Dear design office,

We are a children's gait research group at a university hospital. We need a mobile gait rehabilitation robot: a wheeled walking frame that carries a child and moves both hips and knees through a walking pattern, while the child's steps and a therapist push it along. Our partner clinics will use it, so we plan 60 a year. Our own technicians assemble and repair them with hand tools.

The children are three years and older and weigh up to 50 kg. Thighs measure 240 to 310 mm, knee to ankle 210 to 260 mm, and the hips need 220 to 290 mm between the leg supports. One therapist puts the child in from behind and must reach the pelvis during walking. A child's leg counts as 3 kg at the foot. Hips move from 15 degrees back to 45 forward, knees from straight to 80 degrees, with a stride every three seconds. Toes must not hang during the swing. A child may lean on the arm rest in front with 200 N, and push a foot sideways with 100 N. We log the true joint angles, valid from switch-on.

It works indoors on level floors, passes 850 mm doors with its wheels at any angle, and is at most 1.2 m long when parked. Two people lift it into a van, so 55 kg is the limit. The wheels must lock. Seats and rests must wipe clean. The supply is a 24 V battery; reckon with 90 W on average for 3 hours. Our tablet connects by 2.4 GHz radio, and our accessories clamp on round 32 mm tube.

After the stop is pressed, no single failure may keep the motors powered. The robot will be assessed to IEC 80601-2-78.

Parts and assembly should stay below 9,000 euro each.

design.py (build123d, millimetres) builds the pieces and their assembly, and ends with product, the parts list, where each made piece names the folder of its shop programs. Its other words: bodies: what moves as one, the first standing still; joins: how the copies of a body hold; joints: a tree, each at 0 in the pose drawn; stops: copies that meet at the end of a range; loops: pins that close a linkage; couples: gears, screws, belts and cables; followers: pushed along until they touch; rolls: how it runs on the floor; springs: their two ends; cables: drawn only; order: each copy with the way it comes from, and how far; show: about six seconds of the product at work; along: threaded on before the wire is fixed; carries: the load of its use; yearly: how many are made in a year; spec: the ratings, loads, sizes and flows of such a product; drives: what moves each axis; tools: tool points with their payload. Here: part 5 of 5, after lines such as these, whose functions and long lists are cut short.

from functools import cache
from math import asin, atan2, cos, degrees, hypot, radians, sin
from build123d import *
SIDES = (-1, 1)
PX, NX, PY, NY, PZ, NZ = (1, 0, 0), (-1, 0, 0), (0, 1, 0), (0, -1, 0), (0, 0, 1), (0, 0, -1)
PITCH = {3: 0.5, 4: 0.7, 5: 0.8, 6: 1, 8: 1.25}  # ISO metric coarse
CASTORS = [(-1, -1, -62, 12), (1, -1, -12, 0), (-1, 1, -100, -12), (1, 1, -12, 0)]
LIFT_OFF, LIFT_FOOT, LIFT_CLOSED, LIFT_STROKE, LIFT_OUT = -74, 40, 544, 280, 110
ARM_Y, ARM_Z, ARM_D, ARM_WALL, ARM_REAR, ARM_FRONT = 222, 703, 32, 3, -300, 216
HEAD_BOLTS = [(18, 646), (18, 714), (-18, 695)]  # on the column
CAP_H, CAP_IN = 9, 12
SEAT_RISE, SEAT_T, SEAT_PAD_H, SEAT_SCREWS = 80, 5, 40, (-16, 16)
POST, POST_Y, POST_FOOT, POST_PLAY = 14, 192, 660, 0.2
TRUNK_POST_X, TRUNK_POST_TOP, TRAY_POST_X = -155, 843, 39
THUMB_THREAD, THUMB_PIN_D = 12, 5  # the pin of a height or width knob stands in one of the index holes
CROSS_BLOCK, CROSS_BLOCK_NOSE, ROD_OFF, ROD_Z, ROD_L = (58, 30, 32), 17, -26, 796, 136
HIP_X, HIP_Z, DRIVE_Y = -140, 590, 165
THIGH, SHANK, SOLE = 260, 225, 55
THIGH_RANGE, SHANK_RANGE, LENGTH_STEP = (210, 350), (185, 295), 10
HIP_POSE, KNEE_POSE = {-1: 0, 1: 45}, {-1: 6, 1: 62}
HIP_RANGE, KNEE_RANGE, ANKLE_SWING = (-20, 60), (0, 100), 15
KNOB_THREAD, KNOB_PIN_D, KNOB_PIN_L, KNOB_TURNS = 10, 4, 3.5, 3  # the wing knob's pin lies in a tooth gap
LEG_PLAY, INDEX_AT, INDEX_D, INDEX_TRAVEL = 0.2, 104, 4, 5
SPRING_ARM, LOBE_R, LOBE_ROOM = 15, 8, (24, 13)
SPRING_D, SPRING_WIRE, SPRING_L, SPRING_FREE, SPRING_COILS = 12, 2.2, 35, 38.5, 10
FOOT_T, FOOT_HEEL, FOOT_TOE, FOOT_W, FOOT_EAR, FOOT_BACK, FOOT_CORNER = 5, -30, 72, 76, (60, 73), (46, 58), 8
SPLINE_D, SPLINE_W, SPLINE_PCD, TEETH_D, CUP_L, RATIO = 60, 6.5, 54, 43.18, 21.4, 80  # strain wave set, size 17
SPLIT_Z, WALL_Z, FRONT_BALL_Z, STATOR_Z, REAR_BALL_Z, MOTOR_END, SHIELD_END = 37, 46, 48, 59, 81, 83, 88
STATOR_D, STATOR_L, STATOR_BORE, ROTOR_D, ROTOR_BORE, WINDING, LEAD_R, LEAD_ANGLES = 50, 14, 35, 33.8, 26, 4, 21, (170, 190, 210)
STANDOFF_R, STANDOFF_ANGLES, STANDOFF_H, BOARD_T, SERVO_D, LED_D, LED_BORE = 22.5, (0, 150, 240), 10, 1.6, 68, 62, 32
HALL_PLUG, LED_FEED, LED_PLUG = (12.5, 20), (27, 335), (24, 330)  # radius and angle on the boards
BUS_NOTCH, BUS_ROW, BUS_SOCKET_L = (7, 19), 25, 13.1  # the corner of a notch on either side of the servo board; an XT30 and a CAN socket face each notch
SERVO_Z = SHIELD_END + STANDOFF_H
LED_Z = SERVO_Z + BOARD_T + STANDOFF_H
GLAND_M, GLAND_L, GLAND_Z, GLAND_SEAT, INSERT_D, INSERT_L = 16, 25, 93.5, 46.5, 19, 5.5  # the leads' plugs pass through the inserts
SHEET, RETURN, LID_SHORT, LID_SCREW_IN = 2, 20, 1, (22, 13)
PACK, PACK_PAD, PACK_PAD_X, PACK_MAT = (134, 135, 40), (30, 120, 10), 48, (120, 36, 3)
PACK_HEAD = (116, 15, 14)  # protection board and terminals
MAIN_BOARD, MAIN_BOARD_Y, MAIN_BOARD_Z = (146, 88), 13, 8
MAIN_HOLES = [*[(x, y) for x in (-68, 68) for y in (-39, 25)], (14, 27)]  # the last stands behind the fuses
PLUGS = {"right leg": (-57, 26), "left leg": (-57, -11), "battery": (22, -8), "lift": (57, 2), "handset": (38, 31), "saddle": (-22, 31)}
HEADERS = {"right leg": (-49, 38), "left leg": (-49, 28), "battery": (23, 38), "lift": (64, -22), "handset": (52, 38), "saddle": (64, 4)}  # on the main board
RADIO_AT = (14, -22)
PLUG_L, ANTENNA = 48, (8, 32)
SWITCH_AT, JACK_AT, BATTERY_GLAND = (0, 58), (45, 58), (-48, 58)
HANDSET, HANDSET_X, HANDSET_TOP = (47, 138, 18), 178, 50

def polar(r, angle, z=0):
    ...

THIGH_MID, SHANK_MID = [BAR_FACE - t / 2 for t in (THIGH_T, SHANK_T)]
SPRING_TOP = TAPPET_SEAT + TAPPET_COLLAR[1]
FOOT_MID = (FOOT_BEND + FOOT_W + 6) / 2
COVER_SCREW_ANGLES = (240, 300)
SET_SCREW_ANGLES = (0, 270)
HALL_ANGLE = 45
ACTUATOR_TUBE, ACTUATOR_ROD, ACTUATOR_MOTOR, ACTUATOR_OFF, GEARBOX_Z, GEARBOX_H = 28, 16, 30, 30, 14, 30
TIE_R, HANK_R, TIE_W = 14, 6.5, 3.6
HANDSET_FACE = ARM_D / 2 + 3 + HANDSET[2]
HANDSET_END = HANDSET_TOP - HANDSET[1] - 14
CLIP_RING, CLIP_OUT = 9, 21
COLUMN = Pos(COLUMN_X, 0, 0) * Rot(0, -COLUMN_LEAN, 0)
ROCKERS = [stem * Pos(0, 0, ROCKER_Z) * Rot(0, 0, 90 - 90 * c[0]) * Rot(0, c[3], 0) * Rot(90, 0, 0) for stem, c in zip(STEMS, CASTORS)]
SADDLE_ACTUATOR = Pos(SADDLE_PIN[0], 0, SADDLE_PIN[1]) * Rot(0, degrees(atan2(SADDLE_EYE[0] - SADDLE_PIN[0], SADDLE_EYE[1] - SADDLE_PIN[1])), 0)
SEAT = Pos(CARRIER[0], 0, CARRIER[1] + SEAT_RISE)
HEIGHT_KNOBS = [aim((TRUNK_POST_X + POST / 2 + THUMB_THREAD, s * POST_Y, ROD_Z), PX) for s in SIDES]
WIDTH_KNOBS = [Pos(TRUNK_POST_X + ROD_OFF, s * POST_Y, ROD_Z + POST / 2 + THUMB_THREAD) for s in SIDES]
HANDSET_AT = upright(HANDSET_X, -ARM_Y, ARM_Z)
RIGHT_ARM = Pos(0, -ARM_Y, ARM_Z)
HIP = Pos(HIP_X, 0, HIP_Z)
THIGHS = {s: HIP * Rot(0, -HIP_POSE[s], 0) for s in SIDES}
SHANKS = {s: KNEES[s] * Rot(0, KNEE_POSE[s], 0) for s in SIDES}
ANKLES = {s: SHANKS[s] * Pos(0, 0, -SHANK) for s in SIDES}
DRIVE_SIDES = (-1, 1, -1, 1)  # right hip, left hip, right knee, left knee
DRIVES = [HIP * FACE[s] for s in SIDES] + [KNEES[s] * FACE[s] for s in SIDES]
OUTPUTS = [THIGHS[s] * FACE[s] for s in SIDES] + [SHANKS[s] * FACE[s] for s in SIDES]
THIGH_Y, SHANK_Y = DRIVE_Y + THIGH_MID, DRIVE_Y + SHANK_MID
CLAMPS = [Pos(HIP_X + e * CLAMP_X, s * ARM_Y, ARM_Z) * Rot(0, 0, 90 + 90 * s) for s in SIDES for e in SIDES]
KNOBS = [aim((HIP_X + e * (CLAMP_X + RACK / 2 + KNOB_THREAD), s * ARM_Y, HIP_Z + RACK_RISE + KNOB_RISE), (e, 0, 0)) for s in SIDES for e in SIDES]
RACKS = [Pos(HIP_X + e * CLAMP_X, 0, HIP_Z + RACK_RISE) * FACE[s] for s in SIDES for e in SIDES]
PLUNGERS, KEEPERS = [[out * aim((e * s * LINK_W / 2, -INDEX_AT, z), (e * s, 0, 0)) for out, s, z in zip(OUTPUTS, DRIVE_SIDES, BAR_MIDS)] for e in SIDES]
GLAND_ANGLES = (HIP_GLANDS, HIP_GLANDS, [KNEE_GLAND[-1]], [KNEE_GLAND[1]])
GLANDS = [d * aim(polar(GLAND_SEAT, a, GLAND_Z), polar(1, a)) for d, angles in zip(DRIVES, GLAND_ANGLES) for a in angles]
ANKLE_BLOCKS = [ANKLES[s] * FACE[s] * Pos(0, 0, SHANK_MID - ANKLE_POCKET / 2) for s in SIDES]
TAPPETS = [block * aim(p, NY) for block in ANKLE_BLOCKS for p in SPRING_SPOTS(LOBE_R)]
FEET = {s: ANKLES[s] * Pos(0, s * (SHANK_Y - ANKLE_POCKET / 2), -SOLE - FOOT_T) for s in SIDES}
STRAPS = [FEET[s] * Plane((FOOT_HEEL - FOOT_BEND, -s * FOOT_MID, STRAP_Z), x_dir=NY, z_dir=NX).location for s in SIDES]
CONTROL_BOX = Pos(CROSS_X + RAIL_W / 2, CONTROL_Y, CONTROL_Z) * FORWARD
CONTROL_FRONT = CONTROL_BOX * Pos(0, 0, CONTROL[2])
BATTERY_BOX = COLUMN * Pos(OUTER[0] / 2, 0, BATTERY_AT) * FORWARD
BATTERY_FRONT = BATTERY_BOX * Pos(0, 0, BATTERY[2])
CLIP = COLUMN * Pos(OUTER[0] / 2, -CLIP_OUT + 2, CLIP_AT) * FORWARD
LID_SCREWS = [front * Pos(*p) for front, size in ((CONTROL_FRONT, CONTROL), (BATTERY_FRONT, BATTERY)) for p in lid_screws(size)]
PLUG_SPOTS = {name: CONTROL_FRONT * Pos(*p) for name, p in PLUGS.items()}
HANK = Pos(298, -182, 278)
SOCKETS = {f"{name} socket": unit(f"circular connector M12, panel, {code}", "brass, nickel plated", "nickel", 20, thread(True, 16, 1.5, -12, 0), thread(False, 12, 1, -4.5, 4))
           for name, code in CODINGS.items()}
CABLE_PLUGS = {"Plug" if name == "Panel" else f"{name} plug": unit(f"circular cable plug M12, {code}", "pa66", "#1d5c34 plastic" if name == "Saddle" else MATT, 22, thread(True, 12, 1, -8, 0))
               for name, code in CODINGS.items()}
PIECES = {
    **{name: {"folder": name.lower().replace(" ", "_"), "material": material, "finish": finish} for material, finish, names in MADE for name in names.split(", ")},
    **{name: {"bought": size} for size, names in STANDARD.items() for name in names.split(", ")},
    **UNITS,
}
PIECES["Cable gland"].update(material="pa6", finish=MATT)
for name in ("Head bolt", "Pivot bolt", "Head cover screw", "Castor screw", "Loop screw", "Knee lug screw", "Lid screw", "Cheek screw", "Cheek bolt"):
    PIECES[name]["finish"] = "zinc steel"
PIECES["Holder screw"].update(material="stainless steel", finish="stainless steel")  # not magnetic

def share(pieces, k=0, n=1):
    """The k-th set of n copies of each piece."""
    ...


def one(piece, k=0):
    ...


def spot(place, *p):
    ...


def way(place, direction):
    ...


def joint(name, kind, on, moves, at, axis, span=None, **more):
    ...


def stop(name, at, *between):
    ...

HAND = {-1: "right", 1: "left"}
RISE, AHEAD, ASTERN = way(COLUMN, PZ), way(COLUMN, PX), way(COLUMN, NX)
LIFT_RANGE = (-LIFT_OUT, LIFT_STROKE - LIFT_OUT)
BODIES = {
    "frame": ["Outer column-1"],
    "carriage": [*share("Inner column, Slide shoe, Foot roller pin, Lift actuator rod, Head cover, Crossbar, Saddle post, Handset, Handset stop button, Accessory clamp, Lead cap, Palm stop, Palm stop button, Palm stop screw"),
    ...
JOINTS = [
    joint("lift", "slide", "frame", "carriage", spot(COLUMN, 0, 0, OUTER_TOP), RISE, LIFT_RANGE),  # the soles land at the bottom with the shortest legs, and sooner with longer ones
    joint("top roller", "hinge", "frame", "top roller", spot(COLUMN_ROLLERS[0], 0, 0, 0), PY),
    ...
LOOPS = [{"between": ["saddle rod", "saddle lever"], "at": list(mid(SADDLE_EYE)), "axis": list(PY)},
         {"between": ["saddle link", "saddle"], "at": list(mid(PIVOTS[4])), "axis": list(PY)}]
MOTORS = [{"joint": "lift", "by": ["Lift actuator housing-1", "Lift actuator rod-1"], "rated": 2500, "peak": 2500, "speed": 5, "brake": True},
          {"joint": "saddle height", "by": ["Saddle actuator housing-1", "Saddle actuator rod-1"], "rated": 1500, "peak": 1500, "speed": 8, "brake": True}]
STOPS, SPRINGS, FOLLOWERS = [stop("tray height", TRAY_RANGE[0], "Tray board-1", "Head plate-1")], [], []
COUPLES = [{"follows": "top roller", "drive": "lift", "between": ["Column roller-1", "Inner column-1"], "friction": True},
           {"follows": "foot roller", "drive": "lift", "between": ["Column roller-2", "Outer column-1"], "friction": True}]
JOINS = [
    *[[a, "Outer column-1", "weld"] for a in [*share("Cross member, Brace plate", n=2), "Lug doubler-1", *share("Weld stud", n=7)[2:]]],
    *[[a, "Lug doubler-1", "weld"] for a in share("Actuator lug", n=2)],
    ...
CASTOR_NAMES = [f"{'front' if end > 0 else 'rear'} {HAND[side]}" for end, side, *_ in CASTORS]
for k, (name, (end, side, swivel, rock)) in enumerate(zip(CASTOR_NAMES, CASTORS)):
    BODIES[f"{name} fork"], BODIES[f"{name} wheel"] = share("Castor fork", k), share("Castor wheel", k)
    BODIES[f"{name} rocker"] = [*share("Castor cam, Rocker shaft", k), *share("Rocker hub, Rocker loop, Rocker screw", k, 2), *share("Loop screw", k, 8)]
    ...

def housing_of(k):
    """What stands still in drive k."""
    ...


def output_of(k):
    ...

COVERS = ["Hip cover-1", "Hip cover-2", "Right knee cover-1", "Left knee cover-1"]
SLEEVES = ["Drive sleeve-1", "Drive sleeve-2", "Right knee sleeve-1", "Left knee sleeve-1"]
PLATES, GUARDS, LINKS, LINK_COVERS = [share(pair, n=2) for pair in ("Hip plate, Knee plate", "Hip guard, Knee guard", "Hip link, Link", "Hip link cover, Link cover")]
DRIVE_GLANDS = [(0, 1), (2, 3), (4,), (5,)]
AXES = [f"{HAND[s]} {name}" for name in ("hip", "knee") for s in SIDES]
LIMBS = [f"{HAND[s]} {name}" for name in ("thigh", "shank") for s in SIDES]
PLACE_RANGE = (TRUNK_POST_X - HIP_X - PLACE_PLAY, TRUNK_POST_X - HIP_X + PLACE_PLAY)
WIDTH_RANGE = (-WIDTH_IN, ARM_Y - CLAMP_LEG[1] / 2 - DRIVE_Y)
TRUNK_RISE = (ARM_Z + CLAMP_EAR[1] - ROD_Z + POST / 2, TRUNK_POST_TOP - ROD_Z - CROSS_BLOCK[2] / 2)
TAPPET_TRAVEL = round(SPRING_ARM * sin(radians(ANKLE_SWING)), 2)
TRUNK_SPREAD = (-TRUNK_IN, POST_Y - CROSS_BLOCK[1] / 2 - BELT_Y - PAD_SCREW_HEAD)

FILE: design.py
for k, s in enumerate(SIDES):
    hand, hip, knee, outwards = HAND[s], k, k + 2, (0, s, 0)
    brace, plate, raised = f"{hand.title()} brace-1", f"{hand.title()} foot plate-1", {"lift": LIFT_RANGE[1]}
    knobs = [f"{hand} {end} wing knob" for end in ("rear", "front")]
    height_knob, width_knob = f"{hand} height knob", f"{hand} width knob"
    tappets = [f"{hand} {end} tappet" for end in ("front", "rear")[::s]]
    BODIES.update({
        f"{hand} cross block": share("Cross block", k),
        height_knob: share("Height knob", k),
        width_knob: share("Width knob", k),
        f"{hand} trunk pad": [*share("Side rod, Rod stop screw, Trunk plate, Trunk shell, Rod screw, Trunk pad, Trunk cover, Trunk hem", k), *share("Belt rivet", k, 2), *share("Pad screw", k, 4),
                              f"{hand.title()} trunk belt-1"],
        f"{hand} hanger": [*share("Hip clamp, Clamp screw, Cheek bolt, Cheek nut", k, 2), *share("Clamp cheek", k, 4), *share("Cheek screw", k, 12)],
        **{knob: [copy] for knob, copy in zip(knobs, share("Wing knob", k, 2))},
        f"{hand} hip housing": [*housing_of(hip), *share("Toothed bar, Toothed bar screw, Width stop screw", k, 2)],
        f"{hand} thigh": [*output_of(hip), *share("Link cover screw", k, 4)],
        f"{hand} knee housing": [*housing_of(knee), one("Thigh bar", k), *share("Knee lug screw", k, 2)],
        f"{hand} shank": [*output_of(knee), *share("Calf cuff, Calf wrap, Calf strap", k), *share("Cuff screw, Cuff spacer", k, 4)],
        f"{hand} shank bar": share("Shank bar, Length stop screw, Ankle bush", k),
        f"{hand} foot": [plate, *share("Ankle block, Ankle pin, Ankle screw, Sole, Ankle strap, Toe strap", k), *share("Ankle spring, Spring screw, Foot screw, Strap rivet", k, 2)],
        **{tappet: [copy] for tappet, copy in zip(tappets, share("Ankle tappet", k, 2))},
    })
    hip_span, knee_span = [v - HIP_POSE[s] for v in HIP_RANGE], [v - KNEE_POSE[s] for v in KNEE_RANGE]
    thigh_span, shank_span = [v - THIGH for v in THIGH_RANGE], [v - SHANK for v in SHANK_RANGE]
    JOINTS += [
        joint(f"{hand} trunk height", "slide", "carriage", f"{hand} cross block", (TRUNK_POST_X, s * POST_Y, ROD_Z), PZ, TRUNK_RISE,
              after={height_knob: 360 * KNOB_TURNS}, holds_by=share("Height knob, Trunk post", k), comes_out=True),
        joint(f"{hand} trunk width", "slide", f"{hand} cross block", f"{hand} trunk pad", (TRUNK_POST_X + ROD_OFF, s * POST_Y, ROD_Z), outwards, TRUNK_SPREAD,
              after={width_knob: 360 * KNOB_TURNS}, holds_by=share("Width knob, Side rod", k)),  # the pads' flaps slide over each other, and the belts through their buckles
        *[joint(knob, "screw", f"{hand} cross block", knob, spot(place, 0, 0, 0), way(place, PZ), (0, 360 * THUMB_THREAD / PITCH[8]), pitch=PITCH[8], comes_out=True)
          for knob, place in ((height_knob, HEIGHT_KNOBS[k]), (width_knob, WIDTH_KNOBS[k]))],
        joint(f"{hand} hip place", "slide", "carriage", f"{hand} hanger", (HIP_X, s * ARM_Y, ARM_Z), PX, PLACE_RANGE, holds_by=[one("Hip clamp", 2 * k), one("Arm", k)]),
        joint(f"{hand} hip width", "slide", f"{hand} hanger", f"{hand} hip housing", spot(RACKS[2 * k], 0, 0, ARM_Y - DRIVE_Y), outwards, WIDTH_RANGE,
              after={knob: 360 * KNOB_TURNS for knob in knobs}, holds_by=[one("Wing knob", 2 * k), one("Toothed bar", 2 * k)]),
        *[joint(knob, "screw", f"{hand} hanger", knob, spot(place, 0, 0, 0), way(place, PZ), (0, 360 * KNOB_THREAD / PITCH[8]), pitch=PITCH[8], comes_out=True) for knob, place in zip(knobs, KNOBS[2 * k:])],
        joint(f"{hand} hip", "hinge", f"{hand} hip housing", f"{hand} thigh", spot(DRIVES[hip], 0, 0, 0), NY, hip_span),  # the stride is limited to the room before the cross member, from the lengths entered for the child
        joint(f"{hand} thigh length", "slide", f"{hand} thigh", f"{hand} knee housing", spot(OUTPUTS[hip], 0, -INDEX_AT, THIGH_MID), way(THIGHS[s], NZ), thigh_span,
              after={f"{hand} thigh plunger": INDEX_TRAVEL, **raised}, holds_by=[one("Index plunger pin", hip), one("Thigh bar", k)]),
        joint(f"{hand} knee", "hinge", f"{hand} knee housing", f"{hand} shank", spot(DRIVES[knee], 0, 0, 0), PY, knee_span),
        joint(f"{hand} shank length", "slide", f"{hand} shank", f"{hand} shank bar", spot(OUTPUTS[knee], 0, -INDEX_AT, SHANK_MID), way(SHANKS[s], NZ), shank_span,
              after={f"{hand} shank plunger": INDEX_TRAVEL, **raised}, holds_by=[one("Index plunger pin", knee), one("Shank bar", k)]),
        joint(f"{hand} ankle", "hinge", f"{hand} shank bar", f"{hand} foot", spot(ANKLES[s], 0, s * SHANK_Y, 0), NY, (-ANKLE_SWING, ANKLE_SWING)),
        *[joint(tappet, "slide", f"{hand} foot", tappet, spot(place, 0, 0, 0), way(place, PZ), (0, TAPPET_TRAVEL)) for tappet, place in zip(tappets, TAPPETS[2 * k:])],
    ]
    STOPS += [
        stop(f"{hand} trunk height", TRUNK_RISE[0], one("Side rod", k), one("Hip clamp", 2 * k)),
        stop(f"{hand} trunk width", TRUNK_SPREAD[0], *share("Rod stop screw, Cross block", k)),
        stop(f"{hand} trunk width", TRUNK_SPREAD[1], one("Pad screw", 3 * k + 3), one("Cross block", k)),
        *[stop(f"{hand} hip place", at, one("Clamp cheek", 4 * k + n), one("Post socket", k)) for at, n in zip(PLACE_RANGE, (2, 1) if s < 0 else (3, 0))],
        stop(f"{hand} hip width", WIDTH_RANGE[0], one("Width stop screw", 2 * k), one("Hip clamp", 2 * k)),
        stop(f"{hand} hip width", WIDTH_RANGE[1], one("Hip plate", k), one("Hip clamp", 2 * k)),
        *[stop(AXES[n], at, LINKS[n], pin) for n, span in ((hip, hip_span), (knee, knee_span)) for at, pin in zip(span, share("Stop pin", n, 2))],
        stop(f"{hand} thigh length", thigh_span[0], one("Knee plate", k), LINKS[hip]),
        stop(f"{hand} shank length", shank_span[0], one("Length stop screw", k), LINK_COVERS[knee]),
        stop(f"{hand} thigh length", thigh_span[1], one("Keeper screw", hip), one("Thigh bar", k)),
        stop(f"{hand} shank length", shank_span[1], one("Keeper screw", knee), one("Shank bar", k)),
        *[stop(f"{hand} ankle", e * ANKLE_SWING, *share("Ankle block, Shank bar", k)) for e in SIDES],
    ]
    for n, tappet in enumerate(tappets, 2 * k):
        STOPS += [stop(tappet, 0, one("Ankle tappet", n), one("Ankle block", k))]
        FOLLOWERS += [{"joint": tappet, "between": [one("Ankle tappet", n), one("Shank bar", k)], "toward": -1}]
        SPRINGS += [{"copy": one("Ankle spring", n), "from": [tappet, spot(TAPPETS[n], 0, 0, SPRING_TOP - LOBE_R)], "to": [f"{hand} foot", spot(TAPPETS[n], 0, 0, SPRING_TOP - LOBE_R + SPRING_L)]}]
    JOINS += [[one("Rail", k), one("Cross member", k), "weld"], [brace, one("Brace plate", k), "weld"], [brace, one("Rail", k), "weld"],
              [*share("Trunk cover, Trunk shell", k), "glue"], [*share("Trunk cover, Trunk pad", k), "glue"], [*share("Trunk hem, Trunk pad", k), "glue"],
              [*share("Calf wrap, Calf cuff", k), "glue"], [one("Sole", k), plate, "glue"], [*share("Ankle bush, Shank bar", k), "press"]]

for k, (axis, limb, s) in enumerate(zip(AXES, LIMBS, DRIVE_SIDES)):
    BODIES[f"{axis} rotor"] = [*share("Wave generator, Motor rotor, Rotor shaft", k), *share("Hub set screw, Rotor bearing inner ring", k, 2)]
    BODIES[f"{limb} plunger"] = share("Index plunger pin", k)
    JOINTS += [joint(f"{axis} rotor", "hinge", f"{axis} housing", f"{axis} rotor", spot(DRIVES[k], 0, 0, STATOR_Z), NY if k < 2 else PY),
               joint(f"{limb} plunger", "slide", limb, f"{limb} plunger", spot(PLUNGERS[k], 0, 0, 0), way(PLUNGERS[k], PZ), (0, INDEX_TRAVEL),
                     holds_by=share("Index plunger body, Index plunger pin", k))]
    COUPLES += [{"follows": f"{axis} rotor", "drive": axis, "ratio": -RATIO, "between": share("Wave generator, Flexspline", k), "unit": True}]
    # 0.075 N m/A through 80 to 1 at 80%: the bridge's 8 A give the peak, and the reducer sets the rated torque
    MOTORS += [{"joint": axis, "by": share("Motor stator, Motor rotor", k), "rated": 22, "peak": 38, "speed": 180, "brake": False}]
    JOINS += [*[[*share(pair, k), "glue"] for pair in ("Motor stator, Motor housing", "Motor rotor, Rotor shaft", "Encoder rod, Output flange", "Encoder magnet, Magnet holder", "Cap disc, Light ring")],
              *[[*share(pair, k), "press"] for pair in ("Output bearing outer ring, Gear housing", "Output bearing inner ring, Output flange")],
              *[[ring_, one("Rotor shaft", k), "press"] for ring_ in share("Rotor bearing inner ring", k, 2)],
              *[[a, PLATES[k], "press"] for a in [one("Lip seal", k), *share("Stop pin", k, 2)]],
              *[[one("Gland insert", n), SLEEVES[k], "press"] for n in DRIVE_GLANDS[k]],  # melted in
              [one("Rotor bearing outer ring", 2 * k), one("Motor housing", k), "glue"], [*share("Lead bush, End shield", k), "press"], [one("Light ring", k), COVERS[k], "glue"]]


# ---------------------------------------------------------------- order of assembly


def put(copies, direction=None, travel=0):
    step = {"put": [copies] if isinstance(copies, str) else copies}
    return {**step, "from": list(direction), "travel": travel} if direction else step


def group(name, steps, direction=None, travel=0):
    """Built aside, then put in as one."""
    return [{"group": name, "steps": steps}, put(f"@{name}", direction, travel)]


def both_sides(piece, travel, k=0, n=1):
    """The k-th pair of sets of n copies: the first set comes from the right, the second from the left."""
    return [put(share(piece, 2 * k + i, n), (0, s, 0), travel) for i, s in enumerate(SIDES)]


def bolted(kind, k):
    return [put(one(f"{kind} bolt", k), NY, 75), put(one(f"{kind} nut", k), PY, 15)]


def sleeved(k):
    """The sleeve of the head's k-th pin, and a spacer on each end of it."""
    return [put(one("Head sleeve", len(HEAD_BOLTS) + k), NY, 55), *both_sides("Spacer", 20, k)]


def castor_steps(k):
    end, side = CASTORS[k][:2]
    along = [way(ROCKERS[k], d) for d in (NZ, PZ)]
    return [put(one("Rail plug", k), (end, 0, 0), 15), put(share("Castor stem, Castor cam, Castor fork, Castor wheel", k), NZ, 30),
            put(one("Castor washer", k), PZ, 10), put(one("Castor screw", k), PZ, 15), put(one("Rocker shaft", k), (0, side, 0), 60),
            *[put(copy, d, 12) for piece in ("Rocker hub", "Rocker screw") for copy, d in zip(share(piece, k, 2), along)],
            *[put(copy, way(ROCKERS[k], polar(1, a)), 40) for copy, a in zip(share("Rocker loop", k, 2), (0, 90))],
            *[put(share("Loop screw", 2 * k + i, 4), d, 10) for i, d in enumerate(along)]]


def drive_steps(k):
    out, inside = way(DRIVES[k], PZ), way(DRIVES[k], NZ)
    radial = lambda copies, angles, travel: [put(copy, way(DRIVES[k], polar(1, a)), travel) for copy, a in zip(copies, angles)]
    bearing = lambda n: share("Rotor bearing outer ring, Rotor bearing inner ring", 2 * k + n)
    rotor = [put(one("Rotor shaft", k)), put(one("Motor rotor", k), out, 35), put(bearing(1), out, 10)]
    motor = [put(one("Motor housing", k)), put(bearing(0), out, 40), put(share("Motor stator, Motor windings", k), out, 35), *group(f"{AXES[k]} rotor", rotor, out, 60),
             put(one("Wave generator", k), inside, 20), *radial(share("Hub set screw", k, 2), SET_SCREW_ANGLES, 40), *radial(share("Grease plug", k, 2), SET_SCREW_ANGLES, 10),
             *group(f"{AXES[k]} shield", [put(one("End shield", k)), put(one("Lead bush", k), out, 10), put(one("Wave washer", k), inside, 10)], out, 15)]
    return [put(one("Gear housing", k)), put(share("Output bearing outer ring, Output bearing inner ring", k), inside, 15), put(one("Output flange", k), inside, 25),
            *[put(share(piece, k, n), out, 40) for piece, n in (("Inner shim", 1), ("Bearing clamp", 1), ("Flexspline", 1), ("Clamp ring", 1), ("Flexspline screw", 6), ("Circular spline", 1), ("Spline screw", 6), ("Encoder rod", 1))],
            *group(f"{AXES[k]} motor", motor, out, 65), put(share("Tie screw", k, 4), out, 65),
            *group(f"{AXES[k]} magnet", [put(one("Magnet holder", k)), put(one("Encoder magnet", k), out, 10)], out, 15), put(one("Holder screw", k), way(OUTPUTS[k], PX), 10),
            *[put(copies, out, 15) for copies in (share("Standoff", 2 * k, 3), one("Servo board", k), share("Standoff", 2 * k + 1, 3))],
            *group(f"{AXES[k]} sleeve", [put(SLEEVES[k]), *[put(one("Gland insert", n), way(GLANDS[n], PZ), 8) for n in DRIVE_GLANDS[k]]], out, 120),
            *radial(share("Cover screw", k, 2), COVER_SCREW_ANGLES, 12)]


def cap_steps(k):
    """The leads come in through the sleeve's ears, and are plugged in at the servo board's notches; then the LED board and the cap go on over them."""
    out = way(DRIVES[k], PZ)
    cover = [put(COVERS[k]), put(one("Light ring", k), out, 10), put(one("Cap disc", k), out, 10)]
    return [*[put(one("Cable gland", n), way(GLANDS[n], PZ), 12) for n in DRIVE_GLANDS[k]], put(one("LED board", k), out, 15), put(share("LED board screw", k, 3), out, 15),
            *group(f"{AXES[k]} cover", cover, out, 45), *[put(copy, way(DRIVES[k], polar(1, a)), 12) for copy, a in zip(share("Cap screw", k, 2), COVER_SCREW_ANGLES)]]


def joint_steps(k, hung):
    """The plate with what it hangs by, the drive, and the link."""
    out, inside = way(DRIVES[k], PZ), way(DRIVES[k], NZ)
    return [put(PLATES[k]), put(one("Lip seal", k), inside, 10), put(share("Stop pin", k, 2), inside, 18), put(one("Bearing shim", k), out, 10), *hung,
            *group(f"{AXES[k]} drive", drive_steps(k), out, 130), put(share("Housing screw", k, 6), inside, 20), put(LINKS[k], inside, 25), put(share("Link screw", k, 6), inside, 35),
            put(GUARDS[k], inside, 35), put(share("Guard screw", k, 2), inside, 35), put(LINK_COVERS[k], inside, 10)]


def leg_steps(k, s):
    hand, hip, knee, out, inside = HAND[s], k, k + 2, (0, s, 0), (0, -s, 0)
    plunger = lambda n: [put(share("Index plunger body, Index plunger pin", n), way(PLUNGERS[n], PZ), 16), put(one("Keeper screw", n), way(KEEPERS[n], PZ), 14)]
    springs = [put(share(piece, k, 2), way(ANKLE_BLOCKS[k], NY), 60) for piece in ("Ankle tappet", "Ankle spring", "Spring screw")]
    foot = [put(f"{hand.title()} foot plate-1"), put(one("Sole", k), way(FEET[s], NZ), 10), put(one("Ankle strap", k), way(STRAPS[k], PZ), 10),
            put(share("Strap rivet", k, 2), way(STRAPS[k], NZ), 12), {"put": share("Toe strap", k), "in_place": "threaded"}]
    ankle = [put(one("Shank bar", k)), put(one("Ankle bush", k), out, 15), put(one("Length stop screw", k), inside, 10), put(one("Ankle block", k), out, 20),
             *group(f"{hand} foot plate", foot, inside, 15), put(one("Ankle pin", k), inside, 28), put(share("Foot screw", k, 2), inside, 14), put(one("Ankle screw", k), out, 12), *springs]
    lower = [*joint_steps(knee, [put(one("Thigh bar", k), inside, 15), put(share("Knee lug screw", k, 2), out, 35)]), put(share("Cuff spacer", k, 4), inside, 10),
             *group(f"{hand} cuff", [put(one("Calf cuff", k)), put(one("Calf wrap", k), inside, 10)], inside, 10), put(share("Cuff screw", k, 4), inside, 20),
             {"put": share("Calf strap", k), "in_place": "threaded"}, *group(f"{hand} ankle", ankle, way(SHANKS[s], NZ), 180), *plunger(knee)]
    return [*joint_steps(hip, [put(share("Toothed bar", k, 2), out, 10), put(share("Toothed bar screw", k, 2), inside, 25)]), put(share("Link cover screw", k, 4), inside, 14),
            *group(f"{hand} knee", lower, way(THIGHS[s], NZ), 170), *plunger(hip), *[step for n in (2 * k, 2 * k + 1) for step in group(f"{hand} clamp {n % 2 + 1}", clamp_steps(n), out, 85)],
            put(share("Width stop screw", k, 2), NZ, 10), *[put(one("Wing knob", 2 * k + i), (e, 0, 0), 18) for i, e in enumerate(SIDES)], *cap_steps(hip), *cap_steps(knee)]


def clamp_steps(n):
    ends = [way(CLAMPS[n], d) for d in (NX, PX)]
    return [put(one("Hip clamp", n)), *[put(share(piece, 2 * n + i, count), d, 10) for piece, count in (("Clamp cheek", 1), ("Cheek screw", 3)) for i, d in enumerate(ends)],
            put(one("Cheek bolt", n), ends[0], 50), put(one("Cheek nut", n), ends[1], 12), put(one("Clamp screw", n), way(CLAMPS[n], NY), 25)]


def trunk_steps(k, s):
    out, inside = (0, s, 0), (0, -s, 0)
    pad = [put(one("Trunk pad", k)), put(one("Trunk cover", k), PZ, 140), put(one("Trunk hem", k), NZ, 30), put(one("Trunk shell", k), out, 25)]
    return [put(one("Trunk plate", k)), put(one("Side rod", k), out, 10), put(one("Rod screw", k), inside, 15), {"put": [f"{HAND[s].title()} trunk belt-1"], "in_place": "wound"},
            put(share("Belt rivet", k, 2), out, 15), *group(f"{HAND[s]} bolster", pad, inside, 20), put(share("Pad screw", k, 4), out, 15),
            put(one("Cross block", k), out, 110), put(one("Rod stop screw", k), NZ, 10), put(one("Width knob", k), PZ, 15)]


def roller_steps(k, holder, direction, pin):
    """A column roller with its bearings goes into its holder, and the pin through both."""
    roller = [put(one("Column roller", k)), *[put(copy, (0, -s, 0), 18) for copy, s in zip(share("Needle bearing", k, 2), SIDES)]]
    return [put(holder), *group(f"column roller {k + 1}", roller, direction, 30), put(pin, PY, 70)]


def lid_steps(name, k, fittings):
    gaskets = [put(copy, (0, -s, 0), 8) for copy, s in zip(share(name.replace("lid", "gasket"), n=2), SIDES)]
    return [*group(name.lower(), [put(f"{name}-1"), *gaskets, *fittings], way(LID_SCREWS[4 * k], PZ), 90), put(share("Lid screw", k, 4), way(LID_SCREWS[4 * k], PZ), 12)]


ORDER = [
    put("Outer column-1"), *both_sides("Cross member", 20), *both_sides("Rail", 20), *both_sides("Brace plate", 10),
    put("Right brace-1", (0, -1, 1), 40), put("Left brace-1", (0, 1, 1), 40), put("Lug doubler-1", ASTERN, 20), put(share("Actuator lug", n=2), ASTERN, 20),
    put(share("Weld stud", n=2), PX, 15), put(share("Weld stud", n=7)[2:], AHEAD, 15),
    put(share("Brace shoe", n=2), PZ, 70), *both_sides("Shoe screw", 18, n=4),
    *[step for k in range(4) for step in castor_steps(k)],
    *group("inner column", [put("Inner column-1"), *group("slide shoe", roller_steps(1, "Slide shoe-1", AHEAD, "Foot roller pin-1"), way(COLUMN, NZ), 45),
                            put("Slide screw-1", ASTERN, 15), put("Slide screw-2", AHEAD, 15)], RISE, 360),
    *group("guide collar", roller_steps(0, "Guide collar-1", ASTERN, "Top roller pin-1"), RISE, 300), put(share("Collar screw", n=2), AHEAD, 12),
    put(share("Head sleeve", n=len(HEAD_BOLTS)), NY, 55),
    *group("lift actuator", [put(share("Lift actuator housing, Lift actuator rod")), put("Pivot sleeve-6", NY, 25), *sleeved(0)], ASTERN, 40), *bolted("Pivot", 5),
    *group("head", [put("Crossbar-1"), *both_sides("Head plate", 210), *both_sides("Arm", 30)], RISE, 130), put(share("Head shim", n=2), RISE, 110),
    *[step for k in range(4) for step in bolted("Head", k)], *group("saddle post", [put("Saddle post-1"), *sleeved(2), *sleeved(3)], NZ, 60), *bolted("Head", 5), *bolted("Head", 6),
    *group("saddle actuator", [put(share("Saddle actuator housing, Saddle actuator rod")), *sleeved(1)], NZ, 50), *bolted("Head", 4),
    put("Head cover-1", PZ, 130), *both_sides("Head cover screw", 18, n=2),
    put(["Pivot sleeve-1", "Pivot sleeve-3", "Pivot sleeve-4"], NY, 25), *both_sides("Saddle lever", 10), *both_sides("Saddle link", 10),
    *group("saddle", [put("Saddle carrier-1"), put(["Pivot sleeve-2", "Pivot sleeve-5"], NY, 25), put("Seat plate-1", PZ, 10), put(share("Seat screw", n=2), PZ, 20),
                      put("Saddle pad-1", PZ, 10)], NX, 40),
    *[step for k in range(5) for step in bolted("Pivot", k)],
    put(["Arm socket-1", "Arm socket-3"], NX, 420), put(["Arm socket-2", "Arm socket-4"], PX, 130), put(share("Socket screw", n=4), PZ, 15),
    *[step for k, s in enumerate(SIDES) for step in group(f"{HAND[s]} leg", leg_steps(k, s), NX, 420)],
    *[put(share(piece, k, n), (0, -s, 0), travel) for k, s in enumerate(SIDES * 2) for piece, n, travel in (("Post socket", 1, 25), ("Post socket screw", 2, 65))],
    put(share("Trunk post, Tray post", n=2), PZ, 70), *[put(one("Post clamp screw", k), (0, -s, 0), 12) for k, s in enumerate(SIDES * 2)],
    *[step for k, s in enumerate(SIDES) for step in group(f"{HAND[s]} pad", trunk_steps(k, s), PZ, 220)],
    put(share("Height knob", n=2), PX, 15),
    *group("tray", [put("Tray board-1"), put(share("Tee nut", n=4), PZ, 12), put(share("Tray block", n=2), NZ, 10), put(share("Tray screw", n=4), NZ, 55),
                    put("Tray foam-1", PZ, 10), put("Tray cover-1", PZ, 40)], PZ, 60), *both_sides("Tray knob", 15),
    put([*share("Handset, Handset stop button"), *share("Handset up key, Handset down key", n=3)], PX, 70), put("Accessory clamp-1", PX, 40),
    put("Arm cap-1", NX, 15), put(["Arm cap-2", "Lead cap-1"], PX, 15), put(share("Palm stop, Palm stop button"), NX, 40), put("Palm stop screw-1", PY, 10),
    *group("battery box", [put("Battery box-1"), put(share("Clinch nut", 1, 4), ASTERN, 5)], AHEAD, 15),
    put("Cable clip-1", AHEAD, 15), put(share("Stud washer", n=7)[2:], AHEAD, 12), put(share("Stud nut", n=7)[2:], AHEAD, 12),
    put(share("Battery pad", n=2), AHEAD, 15), put("Battery mat-1", RISE, 10), put("Battery-1", PY, 160),
    *lid_steps("Battery lid", 1, [put(share("Main switch, Charge socket") + ["Cable gland-7"], AHEAD, 25), put(share("Charge socket nut, Gland nut"), ASTERN, 20),
                                  put(share("Lid pad", n=2), ASTERN, 10)]),
    *group("control box", [put("Control box-1"), put(share("Clinch nut", n=4), NX, 5), put(["Clinch nut-9", "Clinch nut-10"], NZ, 5), put(share("Clinch standoff", n=len(MAIN_HOLES)), NX, 12),
                           {"put": ["Main board-1"], "path": [[6, 0, 0], [0, -160, 0]]}, put(share("Main board screw", n=len(MAIN_HOLES)), PX, 10)], PX, 15),
    *group("hatch", [put("Fuse hatch-1"), put("Latch catch-1", PZ, 10), put(share("Latch rivet", 1, 2), PZ, 12)], PZ, 20), put(["Lid screw-9", "Lid screw-10"], PZ, 12),
    {"put": ["Toggle latch-1"], "path": [[0, -3.5, 0], [0, 0, 20]]}, put(share("Latch rivet", 0, 2), PZ, 15),
    put(share("Stud washer", n=2), PX, 12), put(share("Stud nut", n=2), PX, 12),
    *lid_steps("Control lid", 0, [put(["Panel socket-2", *map(one, SOCKETS), "Antenna-1"], PX, 20), put([*share("Socket nut", n=len(PLUGS)), "Antenna nut-1"], NX, 20)]),
    put(["Plug-2", *map(one, CABLE_PLUGS)], PX, 12), put("Tie mount-1", AHEAD, 10), {"put": share("Cable tie", n=2), "in_place": "tied"},
    put("Hank tie-1", PZ, 50),
]


# ---------------------------------------------------------------- cables

# Supply rails
#   24 V, 30 A: battery (25.2 V nominal, with its own 40 A fuse) - battery cable, 2 x 2.5 mm2 - main board, fuse F1 30 A. The main switch works the enable input
#     of the battery's protection board, and the charge socket lies on that board too.
#   24 V drive rail, 25 A peak: from F1 through contactors K1 and K2 in series, 30 A each. Each coil hangs on its own channel, which runs through a contact of the handset's stop button and one of the palm stop.
#     The rail is charged through 22 ohm and K2 before K1 closes. At every start the controller reads it and the point between the contactors, which shows a welded contact.
#     When K2 drops, it lays 2.2 ohm across the rail: the motors then brake through their bridges' diodes, and a raised leg sinks instead of falling.
#   Leg branches: fuses F3 and F4, 10 A each - M12 plug (12 A) - leg cable, 2 x 1 mm2 and a CAN pair - XT30 plugs (15 A, 30 A peak) on the servo boards.
#   5 V and 3.3 V, 0.5 A: converters on the main board (5 V, 1 A, ahead of the contactors), and on each servo board (5 V, 1.2 A).
# Loads
#   Hip and knee motors, 8 A peak in a phase: three-phase bridge (8 A) on their servo board, by three motor leads; their Hall sensors by the Hall lead.
#   Output encoders: the chip under the middle of each servo board. Light rings: LED board, by the LED lead.
#   Servo boards: 24 V and CAN from the main board by the leg cable to the hip, and on by the knee cable. The two of a leg draw 7.2 A at rated torque and full speed, and 12.4 A at peak.
#   Lift and saddle actuators, 3 A each, with their Hall encoders: two H-bridges (6 A, 0.2 ohm) on the main board, by the lift and saddle cables. They run only while the legs rest.
#   Handset keys and stop button: main board, by the coiled lead. Palm stop: handset, by a lead in the right arm; unplugged, it opens both channels. Tablet: by radio, through the antenna lead.

WHITE, BLACK, RED = "white plastic", "black rubber", "red plastic"


def lead(body, place, *p, heading=PZ):
    """A station of a cable, given in a piece's frame."""
    return [body, spot(place, *p), way(place, heading)]


def run(body, *points):
    return [[body, [round(v, 1) for v in p]] for p in points]


def coil(body, points, radius=6, pitch=5):
    """The wound part of a coiled lead, along a curve through points."""
    spine = Edge.make_spline(points)
    quarters = 4 * round(spine.length / pitch)
    return [lead(body, spine.location_at(n / quarters, frame_method=FrameMethod.CORRECTED) * Rot(0, 0, 90 * n), radius, 0, 0, heading=PY) for n in range(quarters + 1)]


def hank(body, place, loops=4, r=11):
    """Spare lead, folded down and up through a tie."""
    stations = []
    for n in range(loops + 1):
        up, loop, end = 2 * (n % 2) - 1, place * Rot(0, 0, 80 - 90 * (n % 2) + 8 * n), 66 - 3 * n
        stations += [lead(body, place, *polar(HANK_R - 2.5, 144 * n), heading=(0, 0, up))]
        stations += [lead(body, loop, x, 0, up * z, heading=h) for x, z, h in ((-r, end - r, (0, 0, up)), (0, end, PX), (r, end - r, (0, 0, -up))) if n < loops]
    return stations


def cable(d, finish, *stations):
    """A station that names no heading gets that from the one before it to the one after."""
    heading = lambda n: [round(v, 3) for v in (Vector(stations[n + 1][1]) - Vector(stations[n - 1][1])).normalized()]
    return {"d": d, "finish": finish, "through": [s if len(s) == 3 else [*s, heading(n)] for n, s in enumerate(stations)]}


plugged = lambda name: lead("frame", PLUG_SPOTS[name], 0, 0, 4 + PLUG_L - 8)
clipped = lambda angle: lead("frame", CLIP * Pos(CLIP_OUT - 2, 0, CLIP_RING + 1.5) * Rot(0, angle, 0), 4, 0, 0, heading=PY)
gland_in = lambda body, k: [lead(body, GLANDS[k], 0, 0, z, heading=NZ) for z in (GLAND_L, -8)]
gland_out = lambda body, k: [lead(body, GLANDS[k], 0, 0, z) for z in (-8, GLAND_L)]
on_pack = lambda x, y: lead("frame", BATTERY_BOX, x, y, SHEET + PACK_PAD[2] + PACK_HEAD[2], heading=NZ)
HIP_FEED = [(276, 60, 536), (237, 85, 554), (208, 125, 571), (155, 235, 604), (120, 315, 610), (74, 355, 591), (22, 330, 584)]  # bows outward, with slack for the highest, widest and rearmost hip
KNEE_LOOP = [(-130, -62), (-240, -80), (-280, -122), (-235, -188), (-160, -211)]  # from the hip, with the thigh hanging
TO_CLIP = {-1: [(500, -222, 218), (533, -170, 263), (484, -112, 328), (412, -60, 345), (362, -28, 356), (332, -8, 390)],
           1: [(498, -224, 182), (540, -210, 206), (549, -160, 260), (492, -100, 322), (416, -48, 340), (364, -14, 352), (332, 2, 390)]}
GLAND_USE = {-1: (0, 1, 4), 1: (3, 2, 5)}  # feed, out to the knee, into the knee

CABLES = []

for s in SIDES:
    hand, (feed, onward, last) = HAND[s], GLAND_USE[s]
    hip, knee = f"{hand} hip housing", f"{hand} knee housing"
    swung = [spot(HIP * Rot(0, -HIP_POSE[s] * n / (len(KNEE_LOOP) - 1), 0), x, s * (DRIVE_Y + GLAND_Z), z) for n, (x, z) in enumerate(KNEE_LOOP)]
    CABLES += [cable(6, WHITE, plugged(f"{hand} leg"), *run("frame", *TO_CLIP[s]), clipped(90 - 90 * s), *run("frame", (320, s * 12, 468), (316, s * 22, 498)),
                     *run("carriage", *[(x, s * y, z) for x, y, z in HIP_FEED]), *gland_in(hip, feed)),
               cable(6, WHITE, *gland_out(hip, onward), *run(hip, *swung[:2]), *run(knee, *swung[2:]), *gland_in(knee, last))]

MOTOR_OF_LIFT = COLUMN * Pos(LIFT_OFF - ACTUATOR_OFF, 0, LIFT_FOOT + GEARBOX_Z + GEARBOX_H / 2)
CABLES += [
    cable(6, WHITE, plugged("saddle"), *run("frame", (490, -186, 222), (512, -150, 266), (470, -100, 338), (408, -52, 358), (362, -20, 368), (337, -3, 396)), clipped(270),
          *run("frame", (338, 10, 484)), *run("carriage", (368, 25, 543), (378, 35, 616), (350, 40, 677), (296, 42, 707), (232, 44, 686), (176, 52, 640)),
          lead("saddle actuator", SADDLE_ACTUATOR, -ACTUATOR_OFF, ACTUATOR_MOTOR / 2 + 2, GEARBOX_Z + GEARBOX_H / 2, heading=NY)),
    cable(4, BLACK, plugged("lift"), *run("frame", (468, -110, 196)), *coil("frame", [(462, -106, 226), (430, -102, 258), (385, -100, 268), (340, -96, 272), (298, -88, 272)], 7, 9),
          *run("frame", (262, -68, 250), (218, -52, 160), (194, -46, 88)), lead("frame", MOTOR_OF_LIFT, 0, -ACTUATOR_MOTOR / 2 - 2, 0, heading=PY)),
    cable(3.5, WHITE, plugged("handset"), *run("frame", (466, -130, 230), (450, -134, 262), (405, -135, 272), (355, -152, 288), (318, -172, 300)), *hank("frame", HANK), *run("frame", (300, -200, 216)),
          *coil("frame", [(274, -210, 194), (231, -225, 162), (186, -236, 148), (164, -244, 207), (167, -246, 307), (172, -246, 377)], 6, 6),
          *run("carriage", (181, -248, 435), (180, -250, 520)), lead("carriage", HANDSET_AT, 0, HANDSET_END, HANDSET_FACE - HANDSET[2] / 2, heading=PY)),
    cable(5, BLACK, *[lead("carriage", RIGHT_ARM, x, 0, z, heading=PX) for x, z in ((ARM_REAR, 0), (-275, 0), (-235, -9), (165, -9), (ARM_FRONT - CAP_IN, 0), (ARM_FRONT + CAP_H, 0))],
          *run("carriage", (246, -226, 699), (252, -236, 688), (246, -246, 677), (228, -250, 673)),
          lead("carriage", HANDSET_AT, HANDSET[0] / 2, -30, HANDSET_FACE - HANDSET[2] / 2, heading=NX)),
    cable(8, BLACK, plugged("battery"), *run("frame", (478, -140, 184), (492, -105, 228), (462, -62, 284)),
          *[lead("frame", BATTERY_FRONT, *BATTERY_GLAND, z, heading=NZ) for z in (GLAND_L, -8)], on_pack(*BATTERY_GLAND)),
]

# Inside the drives
# Each bus lead comes in under the servo board, and rises into the nearer notch; its cores part there for the two sockets
CORE_R, CORE_END, PLUG_Z = 29.5, -60, SERVO_Z - 2.6
for k, (place, angles) in enumerate(zip(DRIVES, GLAND_ANGLES)):
    body, turned = f"{AXES[k]} housing", lambda angle: place * Rot(0, 0, angle)
    for angle in angles:
        notch = 180 * round(angle / 180)
        count = round((angle - notch - CORE_END) / 25)
        CABLES += [cable(4.5, BLACK, lead(body, turned(angle), GLAND_SEAT - 8, 0, GLAND_Z, heading=NX),
                         *run(body, *[spot(turned(angle + (notch + CORE_END - angle) * n / count), CORE_R, 0, GLAND_Z + 1) for n in range(1, count)]),
                         *[lead(body, turned(notch), BUS_NOTCH[0] - x, -BUS_ROW, PLUG_Z, heading=NX) for x in (0, BUS_SOCKET_L)])]
    CABLES += [*[cable(1.8, finish, *[lead(body, turned(a), LEAD_R, 0, z) for z in (STATOR_Z + STATOR_L + WINDING + 12, SERVO_Z)]) for a, finish in zip(LEAD_ANGLES, (RED, WHITE, BLACK))],
               cable(2, BLACK, *[lead(body, turned(HALL_ANGLE), LEAD_R, 0, z) for z in (STATOR_Z + STATOR_L + WINDING + 1.2, SHIELD_END)], lead(body, turned(HALL_PLUG[1]), HALL_PLUG[0], 0, SERVO_Z)),
               cable(2, BLACK, *[lead(body, turned(angle), r, 0, z) for (r, angle), z in ((LED_FEED, SERVO_Z + BOARD_T), (LED_PLUG, LED_Z))])]

# Inside the boxes
BOARD_TOP = CONTROL_BOX * Pos(0, MAIN_BOARD_Y, MAIN_BOARD_Z + BOARD_T)
CABLES += [
    *[cable(5, BLACK, lead("frame", PLUG_SPOTS[name], 0, 0, -16, heading=NZ), lead("frame", BOARD_TOP, *HEADERS[name], 0, heading=NZ)) for name in PLUGS],
    cable(1.2, BLACK, lead("frame", CONTROL_FRONT, *ANTENNA, -9, heading=NZ), lead("frame", BOARD_TOP, *RADIO_AT, 3, heading=NZ)),
    *[cable(1.6, RED, lead("frame", BATTERY_FRONT, SWITCH_AT[0] + s * 3.5, SWITCH_AT[1], -17.1, heading=NZ), on_pack(SWITCH_AT[0] + 12 + s * 3.5, SWITCH_AT[1])) for s in SIDES],
    *[cable(1.6, finish, lead("frame", BATTERY_FRONT, JACK_AT[0] + s * 2, JACK_AT[1], -13, heading=NZ), on_pack(JACK_AT[0] + s * 4, JACK_AT[1])) for s, finish in zip(SIDES, (RED, BLACK))],
]


# ---------------------------------------------------------------- show


def stride(right, left, seconds=0.55, **more):
    """Hip and knee angles of both legs, from straight."""
    move = {f"{HAND[s]} {name}": angle - pose[s] for s, leg in zip(SIDES, (right, left)) for name, angle, pose in zip(("hip", "knee"), leg, (HIP_POSE, KNEE_POSE))}
    return {"move": {**move, **more}, "seconds": seconds}


HEEL_STRIKE, STANCE, TOE_OFF, SWING = (24, 4), (4, 6), (-14, 22), (28, 64)
STEP_LENGTH = 300
TRAILING = {f"{name} swivel": -180 - castor[2] for name, castor in zip(CASTOR_NAMES, CASTORS)}
SHOW = [
    {"light": True, "seconds": 0.3},
    stride((0, 4), (0, 4), 1, lift=LIFT_RANGE[1] / 2, **TRAILING),
    {"move": {"saddle height": 15, "lift": -7}, "seconds": 1.2},
    *[stride(*legs, roll=STEP_LENGTH * n / 2) for n, legs in enumerate([(STANCE, SWING), (TOE_OFF, HEEL_STRIKE), (SWING, STANCE), (HEEL_STRIKE, TOE_OFF)] * 2, 1)],
]

CHILD_KG, LEG_KG = 50, 3  # the heaviest child, and the weight of one of its legs referred to the foot
product = {
    "name": "Mobile gait rehabilitation exoskeleton robot for children",
    "yearly": 60,
    "pieces": PIECES,
    "bodies": BODIES,
    "joins": JOINS,
    "joints": JOINTS,
    "stops": STOPS,
    "loops": LOOPS,
    "couples": COUPLES,
    "followers": FOLLOWERS,
    "springs": SPRINGS,
    "drives": MOTORS,
    "tools": [*[{"on": f"{HAND[s].title()} foot plate-1", "at": spot(FEET[s], 0, -s * FOOT_MID, FOOT_T), "payload_kg": LEG_KG} for s in SIDES],
              {"on": "Seat plate-1", "at": spot(SEAT, 0, 0, SEAT_T), "payload_kg": CHILD_KG - 2 * LEG_KG}],
    "carries": [{"on": ["Saddle pad-1"], "newtons": 10 * CHILD_KG}],
    "rolls": {"along": list(PX), "wheels": [[f"{name} wheel", one("Castor wheel", k)] for k, name in enumerate(CASTOR_NAMES)]},  # the child's steps and an adult push it
    "cables": CABLES,
    "order": ORDER,
    "show": SHOW,
    "spec": {"grams": 44000, "volts": 24, "watts": 90, "run_hours": 3},
}
